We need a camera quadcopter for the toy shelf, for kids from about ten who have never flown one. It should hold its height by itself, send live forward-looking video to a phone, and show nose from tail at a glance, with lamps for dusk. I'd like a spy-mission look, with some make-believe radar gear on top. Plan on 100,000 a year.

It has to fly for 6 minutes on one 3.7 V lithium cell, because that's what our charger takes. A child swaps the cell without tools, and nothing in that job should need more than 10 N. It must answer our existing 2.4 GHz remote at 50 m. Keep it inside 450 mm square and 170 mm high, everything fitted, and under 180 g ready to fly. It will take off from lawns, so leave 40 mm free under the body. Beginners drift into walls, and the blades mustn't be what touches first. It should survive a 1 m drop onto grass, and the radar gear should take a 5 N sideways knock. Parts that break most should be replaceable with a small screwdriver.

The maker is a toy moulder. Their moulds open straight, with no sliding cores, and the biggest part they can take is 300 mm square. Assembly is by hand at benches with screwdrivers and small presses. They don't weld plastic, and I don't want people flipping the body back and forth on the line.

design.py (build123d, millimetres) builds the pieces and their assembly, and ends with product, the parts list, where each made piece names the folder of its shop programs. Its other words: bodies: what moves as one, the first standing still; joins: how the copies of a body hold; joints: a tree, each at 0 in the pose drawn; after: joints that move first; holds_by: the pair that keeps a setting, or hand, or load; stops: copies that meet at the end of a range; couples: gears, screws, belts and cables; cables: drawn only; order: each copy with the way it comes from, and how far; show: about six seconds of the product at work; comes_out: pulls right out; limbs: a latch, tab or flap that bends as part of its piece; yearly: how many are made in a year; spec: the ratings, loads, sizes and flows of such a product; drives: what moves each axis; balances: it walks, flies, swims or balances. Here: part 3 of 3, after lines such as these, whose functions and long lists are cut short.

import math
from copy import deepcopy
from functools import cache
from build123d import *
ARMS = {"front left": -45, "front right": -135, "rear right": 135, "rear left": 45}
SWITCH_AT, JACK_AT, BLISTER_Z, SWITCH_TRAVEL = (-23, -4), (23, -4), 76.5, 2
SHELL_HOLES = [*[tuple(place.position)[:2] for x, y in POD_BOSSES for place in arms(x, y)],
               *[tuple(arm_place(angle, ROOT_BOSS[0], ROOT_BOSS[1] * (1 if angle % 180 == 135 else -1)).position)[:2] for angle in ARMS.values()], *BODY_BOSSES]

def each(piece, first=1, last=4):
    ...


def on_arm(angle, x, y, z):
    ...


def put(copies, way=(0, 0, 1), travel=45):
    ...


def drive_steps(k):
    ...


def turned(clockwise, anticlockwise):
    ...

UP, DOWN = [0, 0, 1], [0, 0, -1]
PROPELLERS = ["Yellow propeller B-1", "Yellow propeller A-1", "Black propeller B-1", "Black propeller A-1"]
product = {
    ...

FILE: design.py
    "order": [
        {"put": ["Lower shell-1"]},
        put(each("Lamp lens")),
        put(each("Lamp board")),
        put(["Switch-1", "Switch slider-1"]),
        put(["Camera socket-1"]),
        put(["Battery door-1"]),
        put(["Battery-1"]),
        put(["Bay lid-1"]),
        put(each("Lid screw", 1, 5)),
        {"group": "board", "steps": [{"put": ["Flight board-1"]}, put(each("Damper")), put(["Sensor ring-1"]), put(["Sensor pad-1"])]},
        put(["@board"]),
        put(["Battery socket-1"]),
        put(each("Board screw")),
        *[step for k in range(1, 5) for step in drive_steps(k)],
        put(each("Motor cap")),
        {"group": "disc", "steps": [{"put": ["Disc bottom-1"]}, put(["Disc top-1"]), put(each("Disc screw", 1, 2), DOWN)]},
        {"group": "top", "steps": [{"put": ["Upper shell-1"]}, put(["Stalk-1"]), put(["@disc"]), put(["Stalk screw-1"], DOWN)]},
        put(["@top"]),
        # The closed body is turned over once
        put(each("Shell screw", 1, len(SHELL_HOLES)), DOWN),
        put(each("Carrier screw"), DOWN),
        put(each("Leg"), DOWN),
        put(each("Leg screw"), DOWN, 90),
        {"group": "camera", "steps": [{"put": ["Camera top-1"]}, put(["Lens module-1"], DOWN), put(["Wi-Fi board-1"], DOWN), put(["Camera bottom-1"], DOWN),
                                      put(each("Camera screw", 1, 2), DOWN)]},
        put(["@camera"], DOWN),
        put(each("Camera screw", 3, 4), DOWN),
        put(["Camera plug-1", "Battery plug-1"], DOWN, 20),
        # and set on its legs
        *[put([f"Guard-{k}"], on_arm(angle, 1, 0, 0)) for k, angle in enumerate(ARMS.values(), 1)],
        put(each("Guard screw", 1, 8)),
        put(PROPELLERS),
        put(each("Propeller screw")),
    ],
    "show": [{"move": {"switch": SWITCH_TRAVEL}, "seconds": 0.4}, {"light": True, "seconds": 0.4},
             {"move": turned(360, 360), "seconds": 1.2}, {"move": turned(2160, 2160), "seconds": 2, "steady": True},
             {"move": turned(3960, 3240), "seconds": 1.6, "steady": True}, {"move": turned(4320, 3600), "seconds": 1}],
    "spec": {"grams": 140, "volts": 3.7, "watts": 21, "run_hours": 0.1},
}
